We want a small air-driven rotary table for the catalogue: it swings a gripper or fixture through 90 degrees and back, and each end can be set 5 degrees either way. The buyers are small automation shops and technical schools building pick-and-place rigs. Count on 3,000 a year and a works cost of about 80 euros.

It runs on filtered air at 0.15 to 0.7 MPa, proof 1.05, indoors up to 60 °C. I want 0.31 N m at 0.5 MPa and 0.43 at 0.7, strokes from 0.3 down to 0.07 s, and no slack between drive and table. The table face carries 40 N sideways (a 4 kg tool), 30 N pushing in, 15 N pulling out and 0.7 N m of tilt. It must absorb 0.013 J at each end by itself; customers with more fit shock absorbers. Keep it within 60 x 60 mm across and 95 mm long, everything included, and under 300 g.

Customers' brackets are already drilled: four M4 on a 36 mm square, or two M4 bolts across the body, 29 or 33 mm apart, with a 3 mm pin 13 or 10.5 mm ahead of them. Their tools have a 20 mm spigot, four M4 on a 29.5 mm circle and a 3 mm pin at 15 mm radius, 22.5 degrees from a screw. Air fittings are M5, 8 mm across flats. They'll add two round 4 mm magnetic switches to sense the ends, so give those a place. We have saws, lathes, mills, grinders and a leak-test bench, and the usual suppliers for castings, sheet metal, extrusions, forgings, plastic and rubber mouldings, heat treatment, plating and standard parts.

## Design

The torque comes first. Seals drag, so the air must give clearly more than 0.31 N m at 0.5 MPa. I aim for about 0.39 N m, which is 780 mm³ of displacement per radian.

A rack and pinion can do that. With a 5 mm pitch radius it needs 156 mm² of piston, a 14 mm bore, and travels 8.7 mm in 100 degrees. But 0.05 mm of tooth clearance at 5 mm is 0.6 degrees of slack, and taking it out costs a second rack or a spring, on top of cut teeth. A vane on the table's own shaft has no teeth, so I take the vane.

Two vanes would give the same torque from half the chamber length. They also need two dividers and twice the sealing edges. The 95 mm limit doesn't force that and the 80 euros argue against it, so one vane it is.

**Chamber and drag**

The chamber is 20 mm in bore and 20 mm long, round a 9 mm hub. It displaces 20 × (10² − 4.5²)/2, less 16 for the rounded corners, or 781 mm³ per radian: 0.39 N m at 0.5 MPa. An 18 mm bore would give under 0.31 N m before any friction. A larger bore would thin the 2.9 mm wall to the customers' cross bolts.

I estimate that the contact forces of all seals, times their radii, add up to 480 N mm. At a friction of 0.15 that is 0.07 N m, which leaves 0.32. Starting friction of 0.2 takes 0.096 N m, against 0.117 from 0.15 MPa. Both margins are small, so the lips are narrow: 0.6 mm wide with 0.2 mm of squeeze.

The nitrile seal is moulded onto the blade. Its lip follows three edges and closes in a ring on each hub shoulder, so air can't pass round the shaft. The chamber's corners have a 2 mm radius because a rubber lip follows a curve better than a sharp corner.

A fixed stopper of glass-filled PBT divides the chamber. At 0.7 MPa it carries 0.7 × 5.5 × 20 = 77 N. One central pin would be a pivot, so two 2 mm dowel pins are moulded in, one on each side of its seal, and enter both bodies.

Blade and shaft are one piece of stainless 420. The blade reaches 8.3 mm to one side only, so a bar would have to be nearly 17 mm thick and some four fifths of it would become chips. I have it forged, then turned, milled, hardened and ground.

**Stopping the swing**

At 0.5 MPa the air can do 0.39 × 1.57 = 0.61 J of work in a stroke, and the ends may take 0.013 J. Each port therefore has a fixed orifice, 0.45 and 0.5 mm, and the customer's speed controllers do the rest. With those wide open I estimate 0.05 to 0.06 s for the bare table, so 0.07 s is within reach.

Stops inside the chamber would need adjusters through a pressure wall. I put them in front of it. A lever on the shaft has a lug with two square faces, and two M4 bolts meet them 7 mm off the axis. Moving a bolt 0.47 mm in or 0.75 mm out trims its end by 5 degrees. Lock nuts hold the setting.

The shaft is the spring that takes the blow. I estimate a peak of 860 N on the lug, which puts about 250 N on the rear bearing. At the lever's lower face, 35 mm away, the 7 mm stem sees 250 × 35/33.7 = 260 MPa. A notch factor of 2 makes it 520, about half of what forged 420 at 50 HRC bears for good, but the peak force needs a test.

A sliding shaft joint would bring back the slack I avoided. The lever's slot is 0.4 mm deeper than the shaft's flat, so a retainer bar and two M2.5 screws pull on the flat itself. At 0.22 N m they give about 900 N, and with 1.8 mm of half-width the flat holds 1.6 N m without play. Full pressure gives 0.55.

**Carrying the tool**

Two bearings side by side in the neck would sit 5 mm apart and see 140 N each from 0.7 N m of tilt. A crossed-roller bearing would cope, but not at this cost. I place a 6803 in the neck and a 695 behind the chamber, 45.5 mm apart, and the same tilt makes 15 N. Forty newtons at the table face, 15 mm ahead of the front bearing, put 53 N on it and 13 N on the rear one.

The front bearing takes thrust both ways. Its outer ring is clamped between a shoulder and a steel collar; its inner ring is pressed onto the lever. The rear bearing is pressed and glued into the rear body and slides on the shaft, so the chamber can be opened.

**Bodies and table**

The 36 mm bolt square sets the block. At 44 mm, a 4.5 mm hole leaves 1.75 mm to the side face and 1.3 mm to the bevelled edge. A die casting would need its tool paid for by 3,000 a year, still need every bore machined, and risk pores at 1.05 MPa. I saw the front body from a 6063 extrusion that brings the outline, then turn and mill it.

The rear body is turned from 6061. Three M3 screws at 0.6 N m give about 3,000 N, while proof pressure pushes with 1.05 × 475 = 500 N. Its spigot seats metal to metal at the bore, so the moving lip crosses a closed joint, and an O-ring lies round it. The M5 ports are in the solid end behind the chamber.

The table is turned from 6061, with the tool pattern on its face and an engraved scale on its rim. Four 6 mm holes let a key reach the collar's bolts. Its own four screws are unevenly spaced, so it fits one way only.

**Sensing the ends**

A magnet on the rear end of the shaft turns inside a plastic drum. The switches clip into holders that slide round a groove in it, so they can be reset when the stops are moved. Their leads stay on the fixed side, and the table itself has no wiring. The covers, magnet lever and clips are small mouldings. The clamp blocks and nuts are aluminium because they carry M2 and M1.6 threads.

**Assembly and service**

The rear bearing goes into the degreased rear body first, and its retaining compound cures before the O-ring is fitted. Vane and stopper go into the greased front body from behind, and the rear body closes the chamber. It can be leak-tested there, before the lever, collar and table go on from the front. The stop bolts follow. At the clockwise stop the retainer's screws are then tightened through a window in the side, which a rubber cap closes. The switch unit comes last. To change the chamber's seals, the switch unit and magnet lever come off, the retainer's screws are slackened through the window, and three screws free the rear body.

**Check**

- Swing: met, 90 degrees, each end adjustable by 5.
- Torque: to be tested. I expect 0.32 N m at 0.5 MPa, only 3% over, and 0.47 at 0.7. Air also presses the seals harder, which my 480 N mm leaves out and which may use up the 3%. The chamber must then be lengthened, which gives about 0.02 N m per millimetre at 0.5 MPa.
- Starting at 0.15 MPa, proof at 1.05 MPa and strokes of 0.07 to 0.3 s: to be tested.
- Slack between drive and table: met; the clamp holds 1.6 N m against 0.55 at full pressure, and the table's four screws hold about 12 against 860 × 0.007 = 6 at a stop.
- Side load, thrust and tilt: to be tested. Together they put about 70 N across the front bearing and 30 N along it. At 0.7 N m of tilt, a 4 kg tool may have its centre of mass no more than about 17 mm in front of the table.
- 0.013 J at the ends: to be tested. It limits all that turns to 2.4e-4 kg m² at 0.3 s and 1.3e-5 at 0.07 s, of which the unit's own turning parts take about 6e-6 by estimate. A 4 kg tool can hang on the table, but generally needs shock absorbers to be swung.
- 60 °C: to be tested on the loosest fit. The rear bearing is 0.004 to 0.022 mm tight when cold, and the aluminium grows 0.006 mm more than the ring. An average pair keeps 0.007 mm; the loosest ends 0.002 mm slack, and the press alone would let that ring go. So it is also glued into its seat with retaining compound, which adds degreasing and curing to the assembly. At a stop the shaft can drag on the ring with 0.15 × 250 = 38 N, or 0.26 N/mm² over 147 mm² of bond. Such compounds are rated at about 10 N/mm² on steel. On aluminium they hold less, so a ring must be pushed out warm to show the margin.
- Size: met, 44 x 51 mm across with a stop bolt furthest out, and 82.7 mm long, before the customer adds fittings and switches. With them it stays within 60 x 60 x 95 mm if the fittings stand no more than 24 mm off their flats and the switches end within 12 mm behind the drum.
- Mass: met, about 254 g by estimate.
- Bracket, tool and fitting patterns: met. On the 36 mm square, two holes are tapped M4 and two take through bolts. The bracket's bolt holes cross inside the block, so only one pattern can be used at a time.
- Switches: places provided; switching is to be tested.
- Works cost: not costed; quotes for 3,000 a year, tools included, must be set against the 80 euros before release. The single vane, extruded block, standard bearings and O-rings serve it.

There is no brake: when vented, only seal friction holds the table. With the shaft level, a 4 kg tool 3 mm off the axis pulls with 40 × 0.003 = 0.12 N m against 0.096 of friction, and can swing down onto a hand. The instructions must warn of this, and require such a tool to be balanced about the shaft or blocked by the rig before anyone reaches in.

design.py (build123d, millimetres) builds the pieces and their assembly, and ends with product, the parts list, where each made piece names the folder of its shop programs. Its other words: bodies: what moves as one, the first standing still; joins: how the copies of a body hold; joints: a tree, each at 0 in the pose drawn; after: joints that move first; holds_by: the pair that keeps a setting, or hand, or load; stops: copies that meet at the end of a range; order: each copy with the way it comes from, and how far; show: about six seconds of the product at work; stands: false if it is held, hung or bolted down; mounted: what a wall, door or bench holds; comes_out: pulls right out; in_place: wound, tied or threaded where it sits; carries: the load of its use; yearly: how many are made in a year; spec: the ratings, loads, sizes and flows of such a product; drives: what moves each axis; tools: tool points with their payload; tolerances: datums, sizes and fits that matter, by piece. Part 1 of 2:

FILE: design.py
"""Single-vane pneumatic rotary table, size 3, 90 degrees, with its switch unit.

Main unit: z runs along the shaft toward the table, from the front face of the square block; the stop bolts and ports are on -x.
Turning pieces are drawn at the clockwise stop, with the vane on +x. Switch unit: z runs rearward from the rear body's end.
"""
from math import cos, radians, sin, sqrt, tan

from build123d import *


SWING, TRIM, POSE = 90, 5, 19           # stroke, adjustment of each end, and the table's angle from the clockwise stop
LEAD, BREAK = 0.3, 0.2                  # lead-in chamfer, broken edge
DRAFT, MOULD_R = 0.6, 0.4               # degrees and corner radius on mouldings
PITCH = {1.6: 0.35, 2: 0.4, 2.5: 0.45, 3: 0.5, 4: 0.7, 5: 0.8}
CLEAR = {1.6: 1.8, 2: 2.2, 2.5: 2.7, 3: 3.2, 4: 4.3}    # ISO 273, fine
DRILL_POINT = 140

# Front body, outside
BLOCK, BLOCK_L, BEVEL = 44, 26, 3
HALF = BLOCK / 2
RELIEF_W, RELIEF_DEPTH = 21, 0.5
PILOT_D, PILOT_L, NECK_D, NECK_L = 41.5, 4, 40.5, 8
HOUSING_D, SEAM_Z, REAR_Z = 34, -30, -45
MOUNT_M, MOUNT_D, MOUNT_SQUARE, MOUNT_THREAD_L = 4, 4.5, 36, 8      # for M4 mounting bolts
CROSS_Z, TOP_SPAN, SIDE_SPAN = -16, 29, 33
DOWEL_D, DOWEL_DEPTH, TOP_DOWEL_Z, SIDE_DOWEL_Z = 3, 4, -3, -5.5    # for ISO 2338 pins
INDEX_L = 2.5                           # line on the stop bolts' side that the scale is read against
THROUGH_CORNERS = [(s * MOUNT_SQUARE / 2, -s * MOUNT_SQUARE / 2) for s in (1, -1)]
TAPPED_CORNERS = [(s * MOUNT_SQUARE / 2, s * MOUNT_SQUARE / 2) for s in (1, -1)]

# Stops, and the capped window to the retainer's screws
BOLT_M, BOLT_L, BOLT_Y, BOLT_Z, LUG_FACE = 4, 25, 7, -10.5, 3
NUT_AF, NUT_H, BOLT_TIP_D = 7, 3.2, 3
CAP_L, CAP_W, CAP_H, CAP_EDGE = 17, 6, 1.5, 0.8
WINDOW_Z, WINDOW_L, WINDOW_W = -3.5, 15, 5
CAP_PLUG_L, CAP_GRIP = 3, 0.3

# Bearings and their seats. The front one locates the table; the rear one floats on the shaft, and comes off it with the rear body
FRONT_BORE, FRONT_OD, FRONT_W = 17, 26, 5                       # 6803 C3: the journal takes 0.007 of its 0.011 to 0.025 clearance
SHAFT_D, REAR_OD, REAR_W = 5, 13, 4                             # 695 C3
FRONT_INNER_D, REAR_INNER_D = 19.9, 7.6
FRONT_SEAT_D, REAR_SEAT_D = FRONT_OD + 0.01, REAR_OD - 0.017    # H7, and the tight end of N7; glued too, as the loosest pair lets go when the aluminium is warm
COLLAR_SEAT_Z = FRONT_W - 0.15          # the outer ring stands proud, so that the collar clamps it
SKIRT_Z = FRONT_W + 0.1                 # the table seats on the lever; its skirt only keeps the pressed inner ring
COLLAR_SEAT_D, LEVER_ROOM_D, LEVER_ROOM_Z = 37, 24, -13
FRONT_PASS_D, REAR_PASS_D, RING_RELIEF_D, RING_RELIEF_L = 7.25, 5.5, 10.5, 0.5

# Chamber: 20 x (10^2 - 4.5^2) / 2, less 16 for the corners, is 781 mm3 a radian: 0.39 N m at 0.5 MPa and 0.117 at 0.15
BORE_D, HUB_D, CHAMBER_L, CHAMBER_Z = 20, 9, 20, -27
CORNER_R = 2                            # both seals follow it; it is their lead-in, and meets the bore's mouth at 25 degrees
CHAMBER_FRONT, CHAMBER_REAR = CHAMBER_Z + CHAMBER_L / 2, CHAMBER_Z - CHAMBER_L / 2
CORD, GLAND_W = 1, 1.3                                          # cord of all three O-rings; gland width of the front one and the one round the spigot
FRONT_GLAND_D, FRONT_GLAND_Z = 8.65, -15                        # O-ring 7 x 1 in a closed groove
REAR_GLAND_D, REAR_GLAND_L = 6.65, 1.8                          # O-ring 5 x 1
BACKUP_D, BACKUP_BORE, BACKUP_T = 6.5, 5.2, 0.5

# Body joint. The screws, at 0.6 N m, press the spigot's tip onto its shoulder with 38 MPa while the outer faces stay apart.
# Both edges of the bore are left square, so that the seals' track has no groove
REGISTER_D, REGISTER_PLAY, SEAM_GAP = 23, 0.03, 0.08
BODY_RING_D, SEAM_GLAND_D = 22.5, 24.6                          # O-ring 22.5 x 1, round the spigot

# Ports A and B: M5 x 0.8 with 4.4 of full thread, on flats that clear a gasket fitting 8 across flats
PORT_M, PORT_Z, PORT_ANGLES = 5, -40, (150, 210)
PORT_FACE_R, PORT_FLAT_L, PORT_THREAD_L = 16.4, 11, 6
ORIFICE_DS, ORIFICE_L, ORIFICE_SLANT = (0.45, 0.5), 2, 30       # fixed throttles that spare the stops; B's empties the larger room

# Six notches round the rear end: three for the body screws, three for the switch cover's feet
NOTCH_R, NOTCH_W, NOTCH_DEPTH = 14.25, 6.2, 3.5
BODY_SCREW_ANGLES, FOOT_ANGLES = (0, 120, 240), (60, 180, 300)
BODY_M, BODY_SCREW_L, BODY_THREAD_L = 3, 18, 7.5                # lengths
FOOT_M, FOOT_SCREW_L, FOOT_THREAD_L = 2.5, 10, 6.5              # lengths

# Table
TABLE_D, TABLE_PILOT_L, RIM_D, TABLE_UNDER, TABLE_TOP = 40, 4, 40.3, 8.5, 17.5
RECESS_D, RECESS_DEPTH, RECESS_LEAD, WELL_D, WELL_Z = 20, 2.5, 0.6, 18.5, 10.3
TABLE_HOLE_R, LOAD_M, ACCESS_D = 14.75, 4, 6
LOAD_ANGLES, ACCESS_ANGLES = (0, 90, 180, 270), (45, 135, 225, 315)
SLOT_R, SLOT_ANGLE, SLOT_L, SLOT_DEPTH = 15, 22.5, 5, 5
TABLE_M, TABLE_SCREW_R, TABLE_SCREW_ANGLES = 4, 5.5, (0, 82, 180, 278)      # uneven, so the table goes on one way only
TABLE_SCREW_L, TABLE_THREAD_L, TABLE_SOCKET_D = 8, 5.3, 17.05               # drawn to 3 N m, the screws hold twice a stop's 6 N m
SKIRT_D, SKIRT_LEAD = 18.4, 1.4                                             # the cone that opens the scraper's lip
SCALE_FROM, SCALE_TO, TICK_STEP, LONG_STEP = 30, 330, 2, 10
TICK_L, LONG_TICK_L, TICK_DEPTH, TICK_VEE = 1.8, 2.8, 0.18, 60

# Stopper lever and retainer. Each screw is drawn to 0.22 N m: 900 N on the flat, which holds 1.6 N m without play
LEVER_D, LEVER_TOP, LEVER_UNDER, JOURNAL_D = 19.5, 6.5, -8, 17.005          # journal k5
LUG_Z, LUG_INNER_D, LUG_INNER_R, ROOT_R = -12.5, 9.6, 0.8, 0.5
CLAMP_GAP, SLOT_ROOT_R, SHAFT_FLOAT = 0.4, 0.2, 0.5
RETAINER_L, RETAINER_W, RETAINER_T, RETAINER_SLOT_W = 17, 5, 3, 5.3
RETAINER_M, RETAINER_Y, RETAINER_SCREW_L, RETAINER_THREAD_L = 2.5, 5.5, 8, 6

# Ring collar and scraper. Each button bolt is drawn to 0.1 N m: 800 N on the outer ring in all
COLLAR_D, COLLAR_T, COLLAR_BOSS_D, COLLAR_H, COLLAR_BORE = 36.8, 1.6, 26.6, 3, 22.5
BUTTON_M, BUTTON_R, BUTTON_L, BUTTON_THREAD_L = 2.5, 15.9, 6, 5.5
SCRAPER_SEAT_D, SCRAPER_H, SCRAPER_WALL, SCRAPER_GRIP = 25, 2.3, 0.9, 0.15
SCRAPER_LIP, SCRAPER_LAND = 0.8, 0.3    # the lip leans at 45 degrees and bends: it bears on the table's hub with 3.6 N

# Vane shaft. It is the spring that takes the stops: 0.013 J and 0.7 MPa put 860 N at most on the lug, 610 and 250 N on the bearings,
# and 260 MPa on the stem. With a notch factor of 2 that is half of what forged 420 at 50 HRC bears for good
STEM_D, STEM_Z, CONE_L, SHAFT_FRONT, SHAFT_REAR = 7, -1.5, 2, 6, -54        # a cone leads from the pilot onto the stem and its flat
LEVER_PLAY, BEARING_PLAY = 0.02, 0.01   # it slides in both, so that the vane centres itself
FRONT_FLAT_X, FRONT_FLAT_L, REAR_FLAT_X, REAR_FLAT_L = 3, 12.5, 2, 7
RUN_OUT_R, SHOULDER_R = 4, 0.8          # the flats run out in a radius, which is no notch and lets the O-rings pass
BLADE_T, BLADE_INSET, BLADE_ROOT_R = 2.6, 1.7, 5

# The seal moulded onto it. Contact force x radius, in N mm: lip 195, hub rings 80, stopper seal 80, O-rings 90, scraper 35.
# Greased, that drags with 0.07 N m (friction 0.15), which leaves 0.32 at 0.5 MPa, and breaks away (0.2) at 0.12 MPa
JACKET_T, JACKET_INSET, RIB_W, RIB_INSET = 5, 0.9, 2.4, 0.5
LIP_W, LIP_SQUEEZE, RING_LAND, RING_DISH = 0.6, 0.2, 0.3, 0.7

# Stopper and its seal. Two dowel pins are moulded in, one each side of the seal; they key it to both bodies and carry its 77 N
STOPPER_PLAY, NOSE_PLAY = 0.15, 0.25                                                # to the chamber and to the hub
STOPPER_FLANK = ((3.3, 2.9), (5.2, 5), (6.6, 5), (10, 2))                           # the heels stand clear of the orifices
PIN_D, PIN_L, PIN_R, PIN_ANGLES = 2, 24, 6.6, (26, -26)                             # ISO 2338 h8
PIN_HOLE_D, PIN_HOLE_L = 2.03, 2.8
SEAL_W, SEAL_GROOVE_W, SEAL_DEPTH, SEAL_SQUEEZE = 1, 1.3, 1.3, 0.2

# Its two covers, with a T-groove between them
PLATE_T, EAR_T, EAR_W, FOOT_W = 3.5, 1, 6.6, 5.9
DRUM_D, DRUM_END, GROOVE_Z, GROOVE_W = 17, 20, 15.8, 2.4
COVER_WALL, MAGNET_ROOM_D = 1.5, 14.6
TEE_D, TEE_W = 14.4, 5.4
POST_D, POST_TOP, POST_HOLE_D, POST_PLAY = 5, 16.5, 1.7, 0.2
END_HUB_D, END_HUB_Z, END_WELL_D = 8.2, 15, 4.8
END_SCREW_D, END_SCREW_L, END_HOLE_D = 2.2, 8, 2.4
TEE_FLOOR, TEE_ROOF = GROOVE_Z - TEE_W / 2, GROOVE_Z + TEE_W / 2

# Switch unit: magnet lever. At each stop the magnet faces one clip: 7 mT along its switch, 3 mT at 35 degrees off, 0.5 mT at the other clip
MAGNET_D, MAGNET_T, MAGNET_R, MAGNET_ANGLE = 5, 3, 6.3, 61      # neodymium
MAGNET_HUB_D, MAGNET_HUB_W, MAGNET_HUB_PLAY, MAGNET_POCKET_D = 13, 9, 0.1, 5.2
SET_M, SET_L = 2, 4

# Switch unit: switch mounts, with z from the middle of the groove
MOUNT_ANGLES = (-8, 156)                                        # the second, with the left-handed block
GROOVE_NUT_W, GROOVE_NUT_L, GROOVE_NUT_X = 6, 4.8, 4.5
FIX_W, FIX_R, FIX_FRONT, FIX_STEP, FIX_REAR, TONGUE_X = 8, 15.5, -11.8, -6.8, 4.2, 11.3
CLAMP_M, CLAMP_SCREW_L, CLAMP_SEAT_X, CLAMP_WELL_D = 2, 8, 12.6, 4.3
TAB_M, TAB_SCREW_L, TAB_Z, TAB_T, TAB_PLAY = 1.6, 4, -9.2, 1.6, 0.25
WING_R, CLIP_ANGLE, CLIP_R, CLIP_TOP, CLIP_W, CLIP_L, CLIP_MOUTH = 8.9, -56, 11.9, 13.6, 6.2, 11, 2.6
FIX_CORNER_R, CLIP_EDGE_R = 1, 0.6
CLIP_BORE = 3.8                                                 # pinches a round 4 mm switch of any length

UP = (Align.CENTER, Align.CENTER, Align.MIN)
DOWN = (Align.CENTER, Align.CENTER, Align.MAX)
OUTWARD = (Align.MIN, Align.CENTER)


def polar(r, angle):
    return r * cos(radians(angle)), r * sin(radians(angle))


def circle_of(r, angles, z):
    return [(*polar(r, a), z) for a in angles]


def facing(origin, normal):
    return Plane(origin, z_dir=normal).location


def tap_drill(m):
    return round(m - PITCH[m], 2)


def drill_depth(m, thread_length):
    return thread_length + 1.6 * PITCH[m]


def point_length(d):
    return d / 2 / tan(radians(DRILL_POINT / 2))


def half_section(points):
    """The sketch to revolve about z, through (diameter, z) corners."""
    with BuildSketch(Plane.XZ) as sketch:
        with BuildLine():
            Polyline([(d / 2, z) for d, z in points], close=True)
        make_face()
    return sketch.sketch


def blind_hole(d, depth):
    with BuildPart() as hole:
        revolve(half_section([(0, 0), (d, 0), (d, -depth), (0, -depth - point_length(d))]), Axis.Z)
    return hole.part


def tapped_hole(m, length):
    with BuildPart() as hole:
        add(blind_hole(tap_drill(m), drill_depth(m, length)))
        Cylinder(m / 2, length, align=DOWN)
    return hole.part


def notches(width, angles, z):
    """Round-ended notches, open to the rim of the rear housing."""
    with BuildSketch(Plane.XY.offset(z)) as sketch:
        for angle in angles:
            with Locations(polar(NOTCH_R + width / 2, angle)):
                SlotCenterToCenter(width, width, rotation=angle)
    return sketch.sketch


def ticks(diameter, angles, z):
    """The vee sections of engraved lines on a rim."""
    spread = 2 * TICK_DEPTH * tan(radians(TICK_VEE / 2))
    r = diameter / 2
    with BuildSketch(Plane.XY.offset(z)) as sketch:
        with Locations([Rot(0, 0, a) for a in angles]):
            Polygon((r - TICK_DEPTH, 0), (r + TICK_DEPTH, -spread), (r + TICK_DEPTH, spread), align=None)
    return sketch.sketch


def block_outline():
    """The extruded section: a bevelled square, relieved on its three mounting faces."""
    edge, floor = RELIEF_W / 2, HALF - RELIEF_DEPTH
    relief = [(HALF, -edge), (floor, RELIEF_DEPTH - edge), (floor, edge - RELIEF_DEPTH), (HALF, edge)]
    outline = []
    for c, s in ((1, 0), (0, 1), (-1, 0), (0, -1)):
        side = [(HALF, BEVEL - HALF), *(relief if c >= 0 else []), (HALF, HALF - BEVEL)]
        outline += [(c * x - s * y, s * x + c * y) for x, y in side]
    return outline


def rims(part, corners):
    """The circular edges at these (diameter, z) corners."""
    return [edge for edge in part.edges().filter_by(GeomType.CIRCLE)
            if any(abs(2 * edge.radius - d) + abs(edge.arc_center.Z - z) < 0.001 for d, z in corners)]


def chamber_space(inset):
    """The chamber, less inset at its bore and both ends; its middle is at z = 0."""
    with BuildPart() as space:
        Cylinder(BORE_D / 2 - inset, CHAMBER_L - 2 * inset, rotation=(0, 0, 180))
        fillet(space.edges().filter_by(GeomType.CIRCLE), CORNER_R - inset)
    return space.part


def pin_seats(z):
    return circle_of(PIN_R, [180 + a for a in PIN_ANGLES], z)


def dowel_hole(d, depth, lead):
    with BuildPart() as hole:
        add(blind_hole(d, depth))
        Cone(d / 2, d / 2 + lead, lead, align=DOWN)
    return hole.part


def orifice(angle):
    """Its mouth in the chamber's rear corner, and its way from there, square to the wall, into the port."""
    back, out = polar(1, ORIFICE_SLANT)
    return (*polar(BORE_D / 2 - CORNER_R * (1 - out), angle), CHAMBER_REAR + CORNER_R * (1 - back)), (*polar(out, angle), -back)


def drum_d(z):
    """Both covers lie on one drafted cone."""
    return DRUM_D + 2 * (GROOVE_Z - z) * tan(radians(DRAFT))


# Turned contours as (diameter, z), each from its open end inward
NECK = [(NECK_D - 2 * BREAK, NECK_L), (NECK_D, NECK_L - BREAK), (NECK_D, PILOT_L), (PILOT_D - 2 * BREAK, PILOT_L),
        (PILOT_D, PILOT_L - BREAK), (PILOT_D, 0)]
NECK_BORES = [(COLLAR_SEAT_D + 2 * LEAD, NECK_L), (COLLAR_SEAT_D, NECK_L - LEAD), (COLLAR_SEAT_D, COLLAR_SEAT_Z),
              (FRONT_OD + 2 * LEAD, COLLAR_SEAT_Z), (FRONT_SEAT_D, COLLAR_SEAT_Z - LEAD), (FRONT_SEAT_D, 0),
              (LEVER_ROOM_D, 0), (LEVER_ROOM_D, LEVER_ROOM_Z), (FRONT_PASS_D, LEVER_ROOM_Z)]
FRONT_CHAMBER = [(SEAM_GLAND_D + BREAK, SEAM_Z), (SEAM_GLAND_D, SEAM_Z + BREAK), (SEAM_GLAND_D, SEAM_Z + GLAND_W),
                 (REGISTER_D + BREAK, SEAM_Z + GLAND_W), (REGISTER_D, SEAM_Z + GLAND_W + LEAD), (REGISTER_D, CHAMBER_Z),
                 (BORE_D, CHAMBER_Z), (BORE_D, CHAMBER_FRONT)]
FRONT_PASSAGE = [(FRONT_PASS_D + 2 * LEAD, CHAMBER_FRONT), (FRONT_PASS_D, CHAMBER_FRONT + LEAD)]
FRONT_GLAND = [(FRONT_PASS_D, FRONT_GLAND_Z - GLAND_W / 2), (FRONT_GLAND_D, FRONT_GLAND_Z - GLAND_W / 2),
               (FRONT_GLAND_D, FRONT_GLAND_Z + GLAND_W / 2), (FRONT_PASS_D, FRONT_GLAND_Z + GLAND_W / 2)]
REAR_BOSS = [(HOUSING_D - 2 * BREAK, SEAM_Z), (HOUSING_D, SEAM_Z + BREAK), (HOUSING_D, -BLOCK_L)]

SPIGOT_D, SPIGOT_Z = REGISTER_D - REGISTER_PLAY, CHAMBER_Z
HOUSING_FRONT = [(SPIGOT_D - 2 * LEAD, SPIGOT_Z), (SPIGOT_D, SPIGOT_Z - 2 * LEAD), (SPIGOT_D, SEAM_Z - SEAM_GAP), (HOUSING_D, SEAM_Z - SEAM_GAP)]
HOUSING_END = [(HOUSING_D - 2 * BREAK, REAR_Z), (HOUSING_D, REAR_Z + BREAK)]
REAR_CHAMBER = [(BORE_D, SPIGOT_Z), (BORE_D, CHAMBER_REAR)]
BACKUP_Z = CHAMBER_REAR - REAR_GLAND_L - BACKUP_T
REAR_GLAND = [(REAR_GLAND_D + 2 * LEAD, CHAMBER_REAR), (REAR_GLAND_D, CHAMBER_REAR - 2 * LEAD), (REAR_GLAND_D, BACKUP_Z), (REAR_PASS_D, BACKUP_Z)]
REAR_SEAT = [(REAR_OD + 2 * LEAD, REAR_Z), (REAR_SEAT_D, REAR_Z + LEAD), (REAR_SEAT_D, REAR_Z + REAR_W), (RING_RELIEF_D, REAR_Z + REAR_W),
             (RING_RELIEF_D, REAR_Z + REAR_W + RING_RELIEF_L), (REAR_PASS_D, REAR_Z + REAR_W + RING_RELIEF_L)]

TABLE_RIM = [(TABLE_D - 2 * LEAD, TABLE_TOP), (TABLE_D, TABLE_TOP - LEAD), (TABLE_D, TABLE_TOP - TABLE_PILOT_L),
             (RIM_D, TABLE_TOP - TABLE_PILOT_L - (RIM_D - TABLE_D) / 2), (RIM_D, TABLE_UNDER)]
TABLE_RECESS = [(RECESS_D + 2 * RECESS_LEAD, TABLE_TOP), (RECESS_D, TABLE_TOP - RECESS_LEAD), (RECESS_D, TABLE_TOP - RECESS_DEPTH),
                (WELL_D, TABLE_TOP - RECESS_DEPTH), (WELL_D, WELL_Z)]
TABLE_HUB = [(SKIRT_D, SKIRT_Z), (LEVER_D, SKIRT_Z + SKIRT_LEAD), (LEVER_D, TABLE_UNDER)]
TABLE_SOCKET = [(TABLE_SOCKET_D + 2 * BREAK, SKIRT_Z), (TABLE_SOCKET_D, SKIRT_Z + BREAK), (TABLE_SOCKET_D, LEVER_TOP)]

LEVER_OUTSIDE = [(JOURNAL_D - 2 * LEAD, LEVER_TOP), (JOURNAL_D, LEVER_TOP - 2 * LEAD), (JOURNAL_D, 0), (LEVER_D, 0), (LEVER_D, LUG_Z)]
LEVER_BORE = [(STEM_D + 2 * LEAD, LEVER_UNDER), (STEM_D, LEVER_UNDER + LEAD), (STEM_D, STEM_Z + SHAFT_FLOAT), (SHAFT_D, STEM_Z + SHAFT_FLOAT + CONE_L)]

COLLAR_OUTSIDE = [(COLLAR_BOSS_D, COLLAR_H), (COLLAR_BOSS_D, COLLAR_T), (COLLAR_D, COLLAR_T), (COLLAR_D, 0)]
COLLAR_INSIDE = [(SCRAPER_SEAT_D + 2 * BREAK, COLLAR_H), (SCRAPER_SEAT_D, COLLAR_H - LEAD), (SCRAPER_SEAT_D, COLLAR_H - SCRAPER_H),
                 (COLLAR_BORE, COLLAR_H - SCRAPER_H), (COLLAR_BORE, 0)]

HUB_FRONT, HUB_REAR = CHAMBER_FRONT - BLADE_INSET, CHAMBER_REAR + BLADE_INSET
PILOT_GROUND_D, STEM_GROUND_D, REAR_GROUND_D = SHAFT_D - LEVER_PLAY, STEM_D - LEVER_PLAY, SHAFT_D - BEARING_PLAY
FRONT_JOURNAL = [(PILOT_GROUND_D - 2 * LEAD, SHAFT_FRONT), (PILOT_GROUND_D, SHAFT_FRONT - 2 * LEAD), (PILOT_GROUND_D, STEM_Z + CONE_L),
                 (STEM_GROUND_D, STEM_Z), (STEM_GROUND_D, HUB_FRONT)]
REAR_JOURNAL = [(2 * REAR_FLAT_X - BREAK, SHAFT_REAR), (REAR_GROUND_D, SHAFT_REAR + 4 * LEAD), (REAR_GROUND_D, HUB_REAR)]


def make_front_body():
    with BuildPart() as body:
        with BuildSketch():
            Polygon(*block_outline(), align=None)
        extrude(amount=-BLOCK_L)
        revolve(half_section([(0, NECK_L), *NECK, (0, 0)]), Axis.Z)
        revolve(half_section([(0, SEAM_Z), *REAR_BOSS, (0, -BLOCK_L)]), Axis.Z)
        # Bearing seat and lever room in front of the dividing wall; gland in it, and chamber behind it
        revolve(half_section([(0, NECK_L), *NECK_BORES, *FRONT_GLAND[::-1], *FRONT_PASSAGE[::-1], *FRONT_CHAMBER[::-1], (0, SEAM_Z)]),
                Axis.Z, mode=Mode.SUBTRACT)
        fillet(rims(body, FRONT_CHAMBER[-1:]), CORNER_R)
        # Flange mounting
        with Locations(THROUGH_CORNERS):
            Hole(MOUNT_D / 2)
        with Locations(TAPPED_CORNERS):
            add(tapped_hole(MOUNT_M, MOUNT_THREAD_L), mode=Mode.SUBTRACT)
            Cone(MOUNT_M / 2, MOUNT_M / 2 + BREAK, BREAK, align=DOWN, mode=Mode.SUBTRACT)
        # Side mounting, with a dowel hole in each relieved face
        for side in (1, -1):
            with Locations(facing((side * TOP_SPAN / 2, 0, CROSS_Z), (0, 1, 0)), facing((0, side * SIDE_SPAN / 2, CROSS_Z), (1, 0, 0))):
                Hole(MOUNT_D / 2)
        floor = HALF - RELIEF_DEPTH
        with Locations(facing((0, floor, TOP_DOWEL_Z), (0, 1, 0)), facing((0, -floor, TOP_DOWEL_Z), (0, -1, 0)),
                       facing((floor, 0, SIDE_DOWEL_Z), (1, 0, 0))):
            add(dowel_hole(DOWEL_D, DOWEL_DEPTH, BREAK), mode=Mode.SUBTRACT)
        # Threads of the stop bolts, and the window
        with BuildSketch(Plane.YZ):
            with Locations((BOLT_Y, BOLT_Z), (-BOLT_Y, BOLT_Z)):
                Circle(BOLT_M / 2)
            with Locations((0, WINDOW_Z)):
                SlotOverall(WINDOW_L, WINDOW_W)
        extrude(amount=-HALF, mode=Mode.SUBTRACT)
        with Locations(circle_of(BUTTON_R, ACCESS_ANGLES, COLLAR_SEAT_Z)):
            add(tapped_hole(BUTTON_M, BUTTON_THREAD_L), mode=Mode.SUBTRACT)
        with Locations([facing(p, (0, 0, -1)) for p in circle_of(NOTCH_R, BODY_SCREW_ANGLES, SEAM_Z)]):
            add(tapped_hole(BODY_M, BODY_THREAD_L), mode=Mode.SUBTRACT)
        with Locations([facing(p, (0, 0, -1)) for p in pin_seats(CHAMBER_FRONT)]):
            add(dowel_hole(PIN_HOLE_D, PIN_HOLE_L, LEAD), mode=Mode.SUBTRACT)
        extrude(ticks(NECK_D, [180], NECK_L), amount=-INDEX_L, mode=Mode.SUBTRACT)
    return body.part


def make_rear_body():
    with BuildPart() as body:
        revolve(half_section([*HOUSING_FRONT, *HOUSING_END[::-1], *REAR_SEAT, *REAR_GLAND[::-1], *REAR_CHAMBER[::-1]]), Axis.Z)
        fillet(rims(body, REAR_CHAMBER[-1:]), CORNER_R)
        extrude(notches(NOTCH_W, BODY_SCREW_ANGLES + FOOT_ANGLES, REAR_Z), amount=NOTCH_DEPTH, mode=Mode.SUBTRACT)
        with Locations(circle_of(NOTCH_R, BODY_SCREW_ANGLES, SEAM_Z)):
            Hole(CLEAR[BODY_M] / 2)
        with Locations([facing(p, (0, 0, -1)) for p in circle_of(NOTCH_R, FOOT_ANGLES, REAR_Z + NOTCH_DEPTH)]):
            add(tapped_hole(FOOT_M, FOOT_THREAD_L), mode=Mode.SUBTRACT)
        with Locations(pin_seats(CHAMBER_REAR)):
            add(dowel_hole(PIN_HOLE_D, PIN_HOLE_L, LEAD), mode=Mode.SUBTRACT)
        # Ports, in the solid end behind the chamber: a flat for the fitting's gasket, the thread, and an orifice into the chamber
        with BuildSketch(Plane.XY.offset(REAR_Z)):
            with Locations([Rot(0, 0, a) * Pos(PORT_FACE_R, 0) for a in PORT_ANGLES]):
                Rectangle(HOUSING_D / 2, HOUSING_D / 2, align=OUTWARD)
        extrude(amount=PORT_FLAT_L, mode=Mode.SUBTRACT)
        with Locations([facing((*polar(PORT_FACE_R, a), PORT_Z), (*polar(1, a), 0)) for a in PORT_ANGLES]):
            add(tapped_hole(PORT_M, PORT_THREAD_L), mode=Mode.SUBTRACT)
        for angle, d in zip(PORT_ANGLES, ORIFICE_DS):
            with Locations(facing(*orifice(angle))):
                Cylinder(d / 2, 2 * ORIFICE_L, mode=Mode.SUBTRACT)
    return body.part


def make_table():
    with BuildPart() as table:
        revolve(half_section([*TABLE_RIM, *TABLE_HUB[::-1], *TABLE_SOCKET, (0, LEVER_TOP), (0, WELL_Z), *TABLE_RECESS[::-1]]), Axis.Z)
        with Locations(circle_of(TABLE_HOLE_R, LOAD_ANGLES, TABLE_TOP)):
            CounterSinkHole(LOAD_M / 2, (LOAD_M + BREAK) / 2, counter_sink_angle=90)
        with Locations(circle_of(TABLE_HOLE_R, ACCESS_ANGLES, TABLE_TOP)):      # a key reaches the collar's bolts through these
            Hole(ACCESS_D / 2)
        with Locations(circle_of(TABLE_SCREW_R, TABLE_SCREW_ANGLES, WELL_Z)):
            Hole(CLEAR[TABLE_M] / 2)
        with BuildSketch(Plane.XY.offset(TABLE_TOP)):
            with Locations(polar(SLOT_R, SLOT_ANGLE)):
                SlotOverall(SLOT_L, DOWEL_D, rotation=SLOT_ANGLE)
        extrude(amount=-SLOT_DEPTH, mode=Mode.SUBTRACT)
        degrees = range(SCALE_FROM, SCALE_TO + 1, TICK_STEP)
        extrude(ticks(RIM_D, [a for a in degrees if a % LONG_STEP], TABLE_UNDER), amount=TICK_L, mode=Mode.SUBTRACT)
        extrude(ticks(RIM_D, [a for a in degrees if not a % LONG_STEP], TABLE_UNDER), amount=LONG_TICK_L, mode=Mode.SUBTRACT)
    return table.part


def make_stopper_lever():
    with BuildPart() as lever:
        revolve(half_section([(SHAFT_D, LEVER_TOP), *LEVER_OUTSIDE, (LUG_INNER_D, LUG_Z), (LUG_INNER_D, LEVER_UNDER), *LEVER_BORE]), Axis.Z)
        fillet(rims(lever, [(LUG_INNER_D, LEVER_UNDER)]), LUG_INNER_R)
        # Two straight cuts leave the lug, with one face for each stop bolt
        for plane, face, side in ((Plane.XZ, -LUG_FACE, Align.MAX), (Plane.YZ, LUG_FACE, Align.MIN)):
            with BuildSketch(plane):
                with Locations((face, LEVER_UNDER)):
                    RectangleRounded(LEVER_D, LEVER_D, ROOT_R, align=(side, Align.MAX))
            extrude(amount=LEVER_D, both=True, mode=Mode.SUBTRACT)
        # The retainer's slot is deeper than the shaft's flat, so that the screws pull on the flat
        with BuildSketch(Plane.XZ):
            with Locations((CLAMP_GAP - FRONT_FLAT_X, WINDOW_Z)):
                RectangleRounded(LEVER_D, RETAINER_SLOT_W, SLOT_ROOT_R, align=(Align.MAX, Align.CENTER))
        extrude(amount=LEVER_D, both=True, mode=Mode.SUBTRACT)
        with Locations([facing((CLAMP_GAP - FRONT_FLAT_X, y, WINDOW_Z), (-1, 0, 0)) for y in (RETAINER_Y, -RETAINER_Y)]):
            add(tapped_hole(RETAINER_M, RETAINER_THREAD_L), mode=Mode.SUBTRACT)
        with Locations(circle_of(TABLE_SCREW_R, TABLE_SCREW_ANGLES, LEVER_TOP)):
            add(tapped_hole(TABLE_M, TABLE_THREAD_L), mode=Mode.SUBTRACT)
    return lever.part


def make_lever_retainer():
    with BuildPart() as retainer:
        Box(RETAINER_L, RETAINER_W, RETAINER_T, align=UP)
        with Locations((RETAINER_Y, 0), (-RETAINER_Y, 0)):
            Hole(CLEAR[RETAINER_M] / 2)
    return retainer.part


def make_ring_collar():
    with BuildPart() as collar:
        revolve(half_section([*COLLAR_OUTSIDE, *COLLAR_INSIDE[::-1]]), Axis.Z)
        with Locations(circle_of(BUTTON_R, ACCESS_ANGLES, COLLAR_T)):
            Hole(CLEAR[BUTTON_M] / 2)
    return collar.part


def make_scraper():
    """A ring in the collar's seat, with a thin lip that leans out against the table's hub; drawn free."""
    outside, lip = SCRAPER_SEAT_D + 2 * SCRAPER_GRIP, LEVER_D - 2 * SCRAPER_GRIP
    heel, crest, tip = outside - 2 * SCRAPER_WALL, lip + 2 * (SCRAPER_LIP * sqrt(2) - SCRAPER_LAND), SCRAPER_H - SCRAPER_LAND
    root = SCRAPER_H + LEAD - (heel - crest) / 2
    with BuildPart() as scraper:
        revolve(half_section([(outside - 2 * LEAD, 0), (outside, LEAD), (outside, SCRAPER_H), (heel, SCRAPER_H), (heel, root), (heel - 2 * LEAD, root),
                              (crest, SCRAPER_H), (lip, SCRAPER_H), (lip, tip), (lip + 2 * tip, 0)]), Axis.Z)
    return scraper.part


def vane_section():
    """Hub and blade, across the shaft."""
    with BuildSketch(Plane.XY.offset(CHAMBER_Z)) as section:
        Circle(HUB_D / 2)
        Rectangle(BORE_D / 2 - BLADE_INSET, BLADE_T, align=OUTWARD)
        fillet(section.vertices().group_by(Axis.X)[-2], BLADE_ROOT_R)
    return section.sketch


def make_vane_shaft():
    with BuildPart() as shaft:
        revolve(half_section([(0, SHAFT_FRONT), *FRONT_JOURNAL, *REAR_JOURNAL[::-1], (0, SHAFT_REAR)]), Axis.Z)
        extrude(vane_section(), amount=HUB_FRONT - CHAMBER_Z, both=True)
        fillet(rims(shaft, [FRONT_JOURNAL[-1], REAR_JOURNAL[-1]]), SHOULDER_R)
        # Flats for the lever retainer and the magnet lever
        for x, z, length, angle in ((FRONT_FLAT_X, SHAFT_FRONT, FRONT_FLAT_L, 180), (REAR_FLAT_X, SHAFT_REAR, REAR_FLAT_L, MAGNET_ANGLE + 180)):
            with BuildSketch(Plane.XZ.rotated((0, 0, angle))):
                with Locations((x, z)):
                    RectangleRounded(BORE_D, 2 * (length + RUN_OUT_R), RUN_OUT_R, align=OUTWARD)
            extrude(amount=STEM_D, both=True, mode=Mode.SUBTRACT)
    return shaft.part


def make_vane_seal():
    """A jacket on the blade, with a lip along three edges that closes in a dished ring on each shoulder of the hub; drawn free."""
    end, land = CHAMBER_L / 2 + LIP_SQUEEZE, HUB_D - 2 * RING_LAND
    # Only a ring's rim is squeezed; its middle shuts the rear gland
    ring = [(0, CHAMBER_L / 2), (REAR_GLAND_D, CHAMBER_L / 2), (land - RING_DISH, end - RING_DISH), (land, end), (HUB_D, end)]
    with BuildPart() as seal:
        for width, inset in ((JACKET_T, JACKET_INSET), (RIB_W, RIB_INSET), (LIP_W, -LIP_SQUEEZE)):
            with BuildPart(mode=Mode.PRIVATE) as layer:
                with BuildSketch():
                    Rectangle(BORE_D, width, align=OUTWARD)
                    Circle(HUB_D / 2, mode=Mode.SUBTRACT)
                extrude(amount=CHAMBER_L, both=True)
                add(chamber_space(inset), mode=Mode.INTERSECT)
            with Locations((0, 0, CHAMBER_Z)):
                add(layer.part)
        revolve(half_section([(d, CHAMBER_Z + side * z) for side in (1, -1) for d, z in ring[::side]]), Axis.Z)
        add(make_vane_shaft(), mode=Mode.SUBTRACT)
    return seal.part


def seal_seat():
    """The stopper's core, which its seal is stretched round."""
    nose, back, end = HUB_D / 2 + SEAL_DEPTH, BORE_D / 2 - SEAL_DEPTH, CHAMBER_L / 2 - SEAL_DEPTH
    lean = end / 2 * tan(radians(DRAFT))
    with BuildSketch(Plane.XZ) as seat:
        Polygon((nose - lean, 0), (nose + lean, -end), (back - lean, -end), (back + lean, 0), (back - lean, end), (nose + lean, end), align=None)
        fillet([corner for corner in seat.vertices() if abs(corner.Y) > end / 2], CORNER_R - SEAL_DEPTH)
    return seat.sketch


def make_stopper_seal():
    """A closed band round the stopper, bevelled to a narrow land; drawn free."""
    with BuildPart() as seal:
        with BuildSketch(Plane.XZ) as outline:
            with Locations((HUB_D / 2 - SEAL_SQUEEZE, 0)):
                Rectangle((BORE_D - HUB_D) / 2 + 2 * SEAL_SQUEEZE, CHAMBER_L + 2 * SEAL_SQUEEZE, align=OUTWARD)
            fillet(outline.vertices().group_by(Axis.X)[-1], CORNER_R + SEAL_SQUEEZE)
        extrude(amount=SEAL_W / 2, both=True)
        chamfer(seal.edges().filter_by(Axis.Y, reverse=True), (SEAL_W - LIP_W) / 2)
        extrude(seal_seat(), amount=SEAL_W, both=True, mode=Mode.SUBTRACT)
    return seal.part


def make_stopper():
    with BuildPart() as stopper:
        # A cheek on each side of the seal's groove
        with BuildSketch():
            Polygon(*[(x, -y) for x, y in STOPPER_FLANK], *STOPPER_FLANK[::-1], align=None)
            Circle(BORE_D / 2 - STOPPER_PLAY, mode=Mode.INTERSECT)
            Circle(HUB_D / 2 + NOSE_PLAY, mode=Mode.SUBTRACT)
            Rectangle(BORE_D, SEAL_GROOVE_W, align=OUTWARD, mode=Mode.SUBTRACT)
        extrude(amount=CHAMBER_L / 2, taper=DRAFT)
        add(chamber_space(STOPPER_PLAY), mode=Mode.INTERSECT)
        mirror(about=Plane.XY)
        extrude(seal_seat(), amount=SEAL_GROOVE_W, both=True)
        with Locations(circle_of(PIN_R, PIN_ANGLES, 0)):
            Hole(PIN_D / 2)
    return stopper.part


def make_back_up_ring():
    with BuildPart() as ring:
        Cylinder(BACKUP_D / 2, BACKUP_T, align=UP)
        Hole(BACKUP_BORE / 2)
    return ring.part


def make_rubber_cap():
    with BuildPart() as cap:
        with BuildSketch():
            SlotOverall(CAP_L, CAP_W)
        extrude(amount=CAP_H)
        fillet(cap.edges().group_by(Axis.Z)[-1], CAP_EDGE)
        with BuildSketch():
            SlotOverall(WINDOW_L + CAP_GRIP, WINDOW_W + CAP_GRIP)
        extrude(amount=-CAP_PLUG_L)
        chamfer(cap.edges().group_by(Axis.Z)[0], 2 * LEAD)
    return cap.part


def make_switch_cover():
    lip, roof = GROOVE_Z - GROOVE_W / 2, TEE_FLOOR - COVER_WALL
    taper = 2 * tan(radians(DRAFT))
    with BuildPart() as cover:
        revolve(half_section([(HOUSING_D, 0), (HOUSING_D - taper * PLATE_T, PLATE_T), (drum_d(PLATE_T), PLATE_T), (drum_d(lip), lip),
                              (TEE_D, lip), (TEE_D, TEE_FLOOR), (POST_D, TEE_FLOOR), (POST_D - taper * (POST_TOP - TEE_FLOOR), POST_TOP - LEAD),
                              (POST_D - 2 * LEAD, POST_TOP), (POST_HOLE_D, POST_TOP), (POST_HOLE_D, roof),
                              (MAGNET_ROOM_D - taper * roof, roof), (MAGNET_ROOM_D, 0)]), Axis.Z)
        fillet(rims(cover, [(drum_d(PLATE_T), PLATE_T), (POST_D, TEE_FLOOR), (MAGNET_ROOM_D - taper * roof, roof)]), MOULD_R)
        # The plate is cored out between its ears
        with BuildSketch():
            Circle(HOUSING_D / 2 - COVER_WALL)
            Circle(MAGNET_ROOM_D / 2 + COVER_WALL, mode=Mode.SUBTRACT)
            add(notches(EAR_W + 2 * EAR_T, FOOT_ANGLES, 0), mode=Mode.SUBTRACT)
        extrude(amount=PLATE_T - COVER_WALL, mode=Mode.SUBTRACT)
        extrude(notches(EAR_W, FOOT_ANGLES, EAR_T), amount=PLATE_T, mode=Mode.SUBTRACT)
        # Three feet locate it in the rear body's notches
        with BuildSketch():
            add(notches(FOOT_W, FOOT_ANGLES, 0))
            Circle(HOUSING_D / 2, mode=Mode.INTERSECT)
        extrude(amount=-NOTCH_DEPTH, taper=DRAFT)
        with Locations(circle_of(NOTCH_R, FOOT_ANGLES, 0)):
            Hole(CLEAR[FOOT_M] / 2)
    return cover.part


def make_end_cover():
    lip, seat, socket = GROOVE_Z + GROOVE_W / 2, POST_TOP + COVER_WALL, POST_D + POST_PLAY
    with BuildPart() as cover:
        revolve(half_section([(drum_d(lip), lip), (drum_d(DRUM_END), DRUM_END), (END_WELL_D, DRUM_END), (END_WELL_D, seat),
                              (END_HOLE_D, seat), (END_HOLE_D, POST_TOP), (socket, POST_TOP), (socket, END_HUB_Z),
                              (END_HUB_D, END_HUB_Z), (END_HUB_D, TEE_ROOF), (TEE_D, TEE_ROOF), (TEE_D, lip)]), Axis.Z)
        fillet(rims(cover, [(drum_d(DRUM_END), DRUM_END), (END_HUB_D, TEE_ROOF), (socket, END_HUB_Z)]), MOULD_R)
    return cover.part


def magnet_lever_moulding():
    with BuildPart() as lever:
        with BuildSketch():
            Circle(MAGNET_HUB_D / 2)
            Rectangle(2 * MAGNET_HUB_D, MAGNET_HUB_W, mode=Mode.INTERSECT)
        extrude(amount=REAR_FLAT_L, taper=DRAFT)
        with BuildSketch():
            Circle((SHAFT_D + MAGNET_HUB_PLAY) / 2)
            with Locations((-REAR_FLAT_X - MAGNET_HUB_PLAY / 2, 0)):
                Rectangle(MAGNET_HUB_D, MAGNET_HUB_D, align=OUTWARD, mode=Mode.INTERSECT)
        extrude(amount=REAR_FLAT_L, taper=-DRAFT, mode=Mode.SUBTRACT)
    return lever.part


def make_magnet_lever():
    with BuildPart() as lever:
        add(magnet_lever_moulding())
        with Locations(facing((MAGNET_R - MAGNET_T, 0, REAR_FLAT_L / 2), (1, 0, 0))):
            Cylinder(MAGNET_POCKET_D / 2, MAGNET_HUB_D, align=UP, mode=Mode.SUBTRACT)
        with Locations(facing((0, 0, REAR_FLAT_L / 2), (-1, 0, 0))):
            Cylinder(SET_M / 2, MAGNET_HUB_D, align=UP, mode=Mode.SUBTRACT)
    return lever.part


def make_groove_nut():
    with BuildPart() as nut:
        with BuildSketch():
            with Locations((GROOVE_NUT_X, 0)):
                Rectangle(TEE_D, GROOVE_NUT_W, align=OUTWARD)
            Circle(TEE_D / 2, mode=Mode.INTERSECT)
        extrude(amount=GROOVE_NUT_L / 2, both=True)
        with Locations(facing((TEE_D / 2, 0, 0), (1, 0, 0))):
            Hole(CLAMP_M / 2)
    return nut.part


def make_fixing_block():
    with BuildPart() as block:
        with BuildSketch(Plane.XY.offset(FIX_FRONT)):
            Rectangle(2 * FIX_R, FIX_W, align=OUTWARD)
            Circle(FIX_R, mode=Mode.INTERSECT)
            Circle(DRUM_D / 2, mode=Mode.SUBTRACT)
        extrude(amount=FIX_REAR - FIX_FRONT)
        with BuildSketch(Plane.YZ):                         # rounded corners at the free end
            with Locations((0, FIX_REAR)):
                RectangleRounded(FIX_W, 2 * FIX_R, FIX_CORNER_R, align=(Align.CENTER, Align.MAX))
        extrude(amount=2 * FIX_R, mode=Mode.INTERSECT)
        with BuildSketch(Plane.XY.offset(FIX_FRONT)):       # the step leaves a tongue for the switch block
            with Locations((TONGUE_X, 0)):
                Rectangle(FIX_R, FIX_W, align=OUTWARD)
        extrude(amount=FIX_STEP - FIX_FRONT, mode=Mode.SUBTRACT)
        with Locations(facing((FIX_R, 0, 0), (1, 0, 0))):
            CounterBoreHole(CLEAR[CLAMP_M] / 2, CLAMP_WELL_D / 2, FIX_R - CLAMP_SEAT_X)
        with Locations(facing((TONGUE_X, 0, TAB_Z), (1, 0, 0))):
            Hole(TAB_M / 2)
    return block.part


def switch_seat():
    """Open at both ends, and drafted from its waist."""
    end = CLIP_BORE + CLIP_L * tan(radians(DRAFT))
    with BuildPart() as seat:
        revolve(half_section([(0, 0), (end, 0), (CLIP_BORE, CLIP_L / 2), (end, CLIP_L - LEAD), (end + 2 * BREAK, CLIP_L), (0, CLIP_L)]), Axis.Z)
    return seat.part


def make_switch_block():
    tab_l, side = FIX_STEP - FIX_FRONT - TAB_PLAY, -FIX_W / 2 - TAB_PLAY
    outer = TONGUE_X + TAB_T
    with BuildPart() as block:
        # A tab over the fixing block's tongue, and a wing from it to the clip
        with BuildSketch(Plane.XY.offset(FIX_FRONT)):
            Polygon((outer, FIX_W / 2), (TONGUE_X, FIX_W / 2), (TONGUE_X, side), (WING_R, side),
                    polar(WING_R + LEAD, CLIP_ANGLE), polar(CLIP_R, CLIP_ANGLE), (outer, side - TAB_T), align=None)
        extrude(amount=tab_l, taper=DRAFT)
        with BuildSketch(Plane.XY.offset(FIX_FRONT)):
            with PolarLocations(WING_R, 1, CLIP_ANGLE):
                RectangleRounded(CLIP_TOP - WING_R, CLIP_W, CLIP_EDGE_R, align=OUTWARD)
        extrude(amount=CLIP_L, taper=DRAFT)
        # The switch is pushed in from the rear; the slot lets the jaws spring
        with Locations((*polar(CLIP_R, CLIP_ANGLE), FIX_FRONT)):
            add(switch_seat(), mode=Mode.SUBTRACT)
        with BuildSketch(Plane.XY.offset(FIX_FRONT)):
            with PolarLocations(CLIP_R, 1, CLIP_ANGLE):
                Rectangle(CLIP_W, CLIP_MOUTH, align=OUTWARD)
        extrude(amount=CLIP_L, taper=-DRAFT, mode=Mode.SUBTRACT)
        with Locations(facing((outer, 0, TAB_Z), (1, 0, 0))):
            Hole(CLEAR[TAB_M] / 2)
    return block.part


def make_left_switch_block():
    with BuildPart() as block:
        mirror(make_switch_block(), about=Plane.XZ)
    return block.part


# Bought parts

def hex_socket(across_flats, z):
    with BuildSketch(Plane.XY.offset(z)) as sketch:
        RegularPolygon(across_flats / 2, 6, major_radius=False)
    return sketch.sketch


def shank(m, length):
    return [(m, 0), (m, 0.12 * m - length), (0.76 * m, -length), (0, -length)]


def make_cap_screw(m, length):
    """ISO 4762"""
    head, key = {2.5: (4.5, 2), 3: (5.5, 2.5), 4: (7, 3)}[m]
    with BuildPart() as screw:
        revolve(half_section([(0, m), (head - 0.2 * m, m), (head, 0.9 * m), (head, 0), *shank(m, length)]), Axis.Z)
        extrude(hex_socket(key, m), amount=-0.55 * m, mode=Mode.SUBTRACT)
    return screw.part


def make_button_bolt():
    """ISO 7380"""
    head, height, key = 4.7, 1.4, 1.5
    with BuildPart() as screw:
        revolve(half_section([(0, height), (head, height), (head, 0), *shank(BUTTON_M, BUTTON_L)]), Axis.Z)
        fillet(screw.edges().filter_by(GeomType.CIRCLE).sort_by(Axis.Z)[-1], 0.9 * height)
        extrude(hex_socket(key, height), amount=-0.8 * height, mode=Mode.SUBTRACT)
    return screw.part


def make_pan_screw(m, length):
    """ISO 7045; the 2.2 size is a thread-forming screw for plastics"""
    head, height = {1.6: (3.2, 1.3), 2: (4, 1.6), 2.2: (4.2, 1.8), 2.5: (5, 2.1)}[m]
    with BuildPart() as screw:
        revolve(half_section([(0, height), (head, height), (head, 0), *shank(m, length)]), Axis.Z)
        fillet(screw.edges().filter_by(GeomType.CIRCLE).sort_by(Axis.Z)[-1], 0.55 * height)
        with BuildSketch(Plane.XY.offset(height)):
            Rectangle(0.52 * head, 0.14 * head)
            Rectangle(0.14 * head, 0.52 * head)
        extrude(amount=-0.6 * height, mode=Mode.SUBTRACT)
    return screw.part


def make_set_screw(m, length):
    """ISO 4026"""
    with BuildPart() as screw:
        revolve(half_section([(0, 0), *shank(m, length)]), Axis.Z)
        extrude(hex_socket({2: 0.9, 4: 2}[m], 0), amount=-0.55 * m, mode=Mode.SUBTRACT)
    return screw.part


def make_lock_nut():
    """ISO 4032"""
    corners = 2 * NUT_AF / sqrt(3) + BREAK
    with BuildPart() as nut:
        revolve(half_section([(BOLT_M, 0), (NUT_AF - BREAK, 0), (corners, 2 * BREAK), (corners, NUT_H - 2 * BREAK),
                              (NUT_AF - BREAK, NUT_H), (BOLT_M, NUT_H)]), Axis.Z)
        extrude(hex_socket(NUT_AF, 0), amount=NUT_H, mode=Mode.INTERSECT)
    return nut.part


def make_bearing_ring(bore, outside, width):
    with BuildPart() as ring:
        Cylinder(outside / 2, width, align=UP)
        Hole(bore / 2)
        chamfer(ring.edges().filter_by(GeomType.CIRCLE), BREAK)
    return ring.part


def make_o_ring(bore):
    with BuildPart() as ring:
        Torus((bore + CORD) / 2, CORD / 2)
    return ring.part


def make_stopper_pin():
    """ISO 2338"""
    with BuildPart() as pin:
        Cylinder(PIN_D / 2, PIN_L, align=UP)
        chamfer(pin.edges().filter_by(GeomType.CIRCLE), BREAK)
    return pin.part


def make_magnet():
    with BuildPart() as magnet:
        Cylinder(MAGNET_D / 2, MAGNET_T, align=UP)
    return magnet.part

# Places in the product
UNIT = Location((0, 0, HALF), (90, 0, 0))
ROTOR = UNIT * Rot(0, 0, POSE)
FLIP, TO_LEFT, TO_RIGHT = Rot(180, 0, 0), Rot(0, -90, 0), Rot(0, 90, 0)
STOPPER = UNIT * Location((0, 0, CHAMBER_Z), (0, 0, 180))
RETAINER = ROTOR * Pos(-FRONT_FLAT_X, 0, WINDOW_Z) * TO_LEFT * Rot(0, 0, 90)
MAGNET_LEVER = ROTOR * Location((0, 0, SHAFT_REAR + REAR_FLAT_L), (0, 0, MAGNET_ANGLE)) * FLIP
COVER = UNIT * Pos(0, 0, REAR_Z) * FLIP
MOUNTS = [COVER * Location((0, 0, GROOVE_Z), (0, 0, a)) * Rot(0, -DRAFT, 0) for a in MOUNT_ANGLES]
NUT_TURNS = (0, 8)

if __name__ == "__main__":
    stopper_pin, lock_nut, button_bolt = make_stopper_pin(), make_lock_nut(), make_button_bolt()
    stop_bolt, body_screw = make_set_screw(BOLT_M, BOLT_L), make_cap_screw(BODY_M, BODY_SCREW_L)
    table_screw, retainer_screw = make_cap_screw(TABLE_M, TABLE_SCREW_L), make_cap_screw(RETAINER_M, RETAINER_SCREW_L)
    cover_screw, clamp_screw, block_screw = make_pan_screw(FOOT_M, FOOT_SCREW_L), make_pan_screw(CLAMP_M, CLAMP_SCREW_L), make_pan_screw(TAB_M, TAB_SCREW_L)
    groove_nut, fixing_block = make_groove_nut(), make_fixing_block()
    assembly = Compound(children=[
        UNIT * make_front_body(),  # Front body-1
        UNIT * make_rear_body(),  # Rear body-1
        *[UNIT * Pos(p) * FLIP * body_screw for p in circle_of(NOTCH_R, BODY_SCREW_ANGLES, REAR_Z + NOTCH_DEPTH)],  # Body screw
        UNIT * Pos(0, 0, SEAM_Z + GLAND_W / 2) * make_o_ring(BODY_RING_D),  # Body O-ring-1
        UNIT * Pos(0, 0, FRONT_GLAND_Z) * make_o_ring(STEM_D),  # Stem O-ring-1
        UNIT * Pos(0, 0, CHAMBER_REAR - REAR_GLAND_L / 2) * make_o_ring(SHAFT_D),  # Shaft O-ring-1
        UNIT * Pos(0, 0, BACKUP_Z) * make_back_up_ring(),  # Back-up ring-1
        STOPPER * make_stopper(),  # Stopper-1
        *[STOPPER * Pos(p) * stopper_pin for p in circle_of(PIN_R, PIN_ANGLES, -PIN_L / 2)],  # Stopper pin
        STOPPER * make_stopper_seal(),  # Stopper seal-1
        ROTOR * make_vane_shaft(),  # Vane shaft-1
        ROTOR * make_vane_seal(),  # Vane seal-1
        ROTOR * make_stopper_lever(),  # Stopper lever-1
        RETAINER * make_lever_retainer(),  # Lever retainer-1
        *[RETAINER * Pos(x, 0, RETAINER_T) * retainer_screw for x in (RETAINER_Y, -RETAINER_Y)],  # Retainer screw
        UNIT * make_bearing_ring(FRONT_BORE, FRONT_INNER_D, FRONT_W),  # Front bearing inner ring-1
        UNIT * make_bearing_ring(FRONT_INNER_D + 2 * BREAK, FRONT_OD, FRONT_W),  # Front bearing outer ring-1
        UNIT * Pos(0, 0, REAR_Z) * make_bearing_ring(SHAFT_D, REAR_INNER_D, REAR_W),  # Rear bearing inner ring-1
        UNIT * Pos(0, 0, REAR_Z) * make_bearing_ring(REAR_INNER_D + 2 * BREAK, REAR_OD, REAR_W),  # Rear bearing outer ring-1
        UNIT * Pos(0, 0, FRONT_W) * make_ring_collar(),  # Ring collar-1
        UNIT * Pos(0, 0, FRONT_W + COLLAR_H - SCRAPER_H) * make_scraper(),  # Scraper-1
        *[UNIT * Pos(p) * button_bolt for p in circle_of(BUTTON_R, ACCESS_ANGLES, FRONT_W + COLLAR_T)],  # Button bolt
        ROTOR * make_table(),  # Table-1
        *[ROTOR * Pos(p) * table_screw for p in circle_of(TABLE_SCREW_R, TABLE_SCREW_ANGLES, WELL_Z)],  # Table screw
        *[UNIT * Pos(-LUG_FACE - BOLT_L, y, BOLT_Z) * TO_LEFT * stop_bolt for y in (BOLT_Y, -BOLT_Y)],  # Adjustment bolt
        *[UNIT * Pos(-HALF, y, BOLT_Z) * TO_LEFT * Rot(0, 0, a) * lock_nut for y, a in zip((BOLT_Y, -BOLT_Y), NUT_TURNS)],  # Lock nut
        UNIT * Pos(-HALF, 0, WINDOW_Z) * TO_LEFT * Rot(0, 0, 90) * make_rubber_cap(),  # Rubber cap-1
        MAGNET_LEVER * make_magnet_lever(),  # Magnet lever-1
        MAGNET_LEVER * Pos(MAGNET_R - MAGNET_T, 0, REAR_FLAT_L / 2) * TO_RIGHT * make_magnet(),  # Magnet-1
        MAGNET_LEVER * Pos(-REAR_FLAT_X - SET_L, 0, REAR_FLAT_L / 2) * TO_LEFT * make_set_screw(SET_M, SET_L),  # Set screw-1
        COVER * make_switch_cover(),  # Switch cover-1
        *[COVER * Pos(p) * cover_screw for p in circle_of(NOTCH_R, FOOT_ANGLES, EAR_T)],  # Cover screw
        COVER * make_end_cover(),  # End cover-1
        COVER * Pos(0, 0, POST_TOP + COVER_WALL) * make_pan_screw(END_SCREW_D, END_SCREW_L),  # End screw-1
        *[mount * groove_nut for mount in MOUNTS],  # Groove nut
        *[mount * fixing_block for mount in MOUNTS],  # Fixing block
        *[mount * Pos(CLAMP_SEAT_X, 0, 0) * TO_RIGHT * clamp_screw for mount in MOUNTS],  # Clamp screw
        MOUNTS[0] * make_switch_block(),  # Switch block-1
        MOUNTS[1] * make_left_switch_block(),  # Left switch block-1
        *[mount * Pos(TONGUE_X + TAB_T, 0, TAB_Z) * TO_RIGHT * block_screw for mount in MOUNTS],  # Block screw
    ])


def at(place, x=0, y=0, z=0):
    return list((place * Pos(x, y, z)).position)


def way(place, x=0, y=0, z=0):
    return list((place * Pos(x, y, z)).position - place.position)


def screwed(travel):
    """Degrees that a stop bolt or its nut turns for this travel."""
    return round(360 * travel / PITCH[BOLT_M])


def copies(name, count):
    return [f"{name}-{n + 1}" for n in range(count)]


def put(names, direction, travel):
    return {"put": [names] if isinstance(names, str) else names, "from": direction, "travel": travel}


def made(folder, material, finish):
    return {"folder": folder, "material": material, "finish": finish}


FRONT, BACK, LEFT, RIGHT = [0, -1, 0], [0, 1, 0], [-1, 0, 0], [1, 0, 0]
STOP_SIDES = ((1, "upper", BOLT_Y), (2, "lower", -BOLT_Y))
NUT_SLACK = 360     # a lock nut is backed off one turn before its bolt is set
BOLT_IN = LUG_FACE - (LUG_FACE - (BOLT_Y - BOLT_TIP_D / 2) * sin(radians(TRIM))) / cos(radians(TRIM))      # the slanted lug meets the tip's edge
TABLE_FACE = at(UNIT, z=TABLE_TOP)
SATIN = "#dfe3e8 anodised"

product = {
    "name": "Pneumatic rotary table, single vane, size 3, 90 degrees",
    "yearly": 3000,
    "pieces": {
        "Front body": {**made("front_body", "aluminium 6063-T6", SATIN), "threads": [
            {"male": False, "d": BOLT_M, "pitch": PITCH[BOLT_M], "from": [-HALF, y, BOLT_Z], "to": [-LEVER_ROOM_D / 2, y, BOLT_Z]} for y in (BOLT_Y, -BOLT_Y)]},
        "Rear body": made("rear_body", "aluminium 6061-T6", SATIN),
        "Table": made("table", "aluminium 6061-T6", SATIN),
        "Vane shaft": made("vane_shaft", "stainless steel 420", "stainless steel"),
        "Vane seal": made("vane_seal", "rubber NBR", "black rubber"),
        "Stopper": made("stopper", "PBT-GF30", "white plastic"),
        "Stopper seal": made("stopper_seal", "rubber NBR", "black rubber"),
        "Stopper lever": made("stopper_lever", "steel C45", "nickel"),
        "Lever retainer": made("lever_retainer", "steel C45", "zinc steel"),
        "Ring collar": made("ring_collar", "free-cutting steel 11SMnPb30", "zinc steel"),
        "Scraper": made("scraper", "rubber NBR", "black rubber"),
        "Back-up ring": made("back_up_ring", "stainless steel 304", "stainless steel"),
        "Rubber cap": made("rubber_cap", "rubber NBR", "black rubber"),
        "Switch cover": made("switch_cover", "PBT-GF30", "black plastic"),
        "End cover": made("end_cover", "PBT-GF30", "black plastic"),
        "Magnet lever": made("magnet_lever", "PBT-GF30", "black plastic"),
        "Switch block": made("switch_block", "acetal (POM)", "black plastic"),
        "Left switch block": made("left_switch_block", "acetal (POM)", "black plastic"),
        "Groove nut": made("groove_nut", "aluminium 6061-T6", "aluminium"),
        "Fixing block": made("fixing_block", "aluminium 6061-T6", "black anodised"),
        "Front bearing inner ring": {"bought": "BEARING 6803", "clearance": "C3"},
        "Front bearing outer ring": {"bought": "BEARING 6803", "clearance": "C3"},
        "Rear bearing inner ring": {"bought": "BEARING 695", "clearance": "C3"},
        "Rear bearing outer ring": {"bought": "BEARING 695", "clearance": "C3"},
        "Stem O-ring": {"bought": f"ORING {STEM_D}x{CORD}"},
        "Shaft O-ring": {"bought": f"ORING {SHAFT_D}x{CORD}"},
        "Body O-ring": {"bought": f"ORING {BODY_RING_D}x{CORD}"},
        "Stopper pin": {"bought": f"ISO2338 {PIN_D}x{PIN_L}", "finish": "stainless steel"},
        # Body, table and retainer screws, button bolts and the set screw carry a thread-locking coat
        "Body screw": {"bought": f"ISO4762 M{BODY_M}x{BODY_SCREW_L}", "finish": "stainless steel"},
        "Table screw": {"bought": f"ISO4762 M{TABLE_M}x{TABLE_SCREW_L}", "finish": "nickel"},
        "Retainer screw": {"bought": f"ISO4762 M{RETAINER_M}x{RETAINER_SCREW_L}"},
        "Button bolt": {"bought": f"ISO7380 M{BUTTON_M}x{BUTTON_L}"},
        "Adjustment bolt": {"bought": f"ISO4026 M{BOLT_M}x{BOLT_L}", "finish": "nickel"},
        "Lock nut": {"bought": f"ISO4032 M{BOLT_M}", "finish": "nickel"},
        "Set screw": {"bought": f"ISO4026 M{SET_M}x{SET_L}"},
        "Cover screw": {"bought": f"ISO7045 M{FOOT_M}x{FOOT_SCREW_L}", "finish": "stainless steel"},
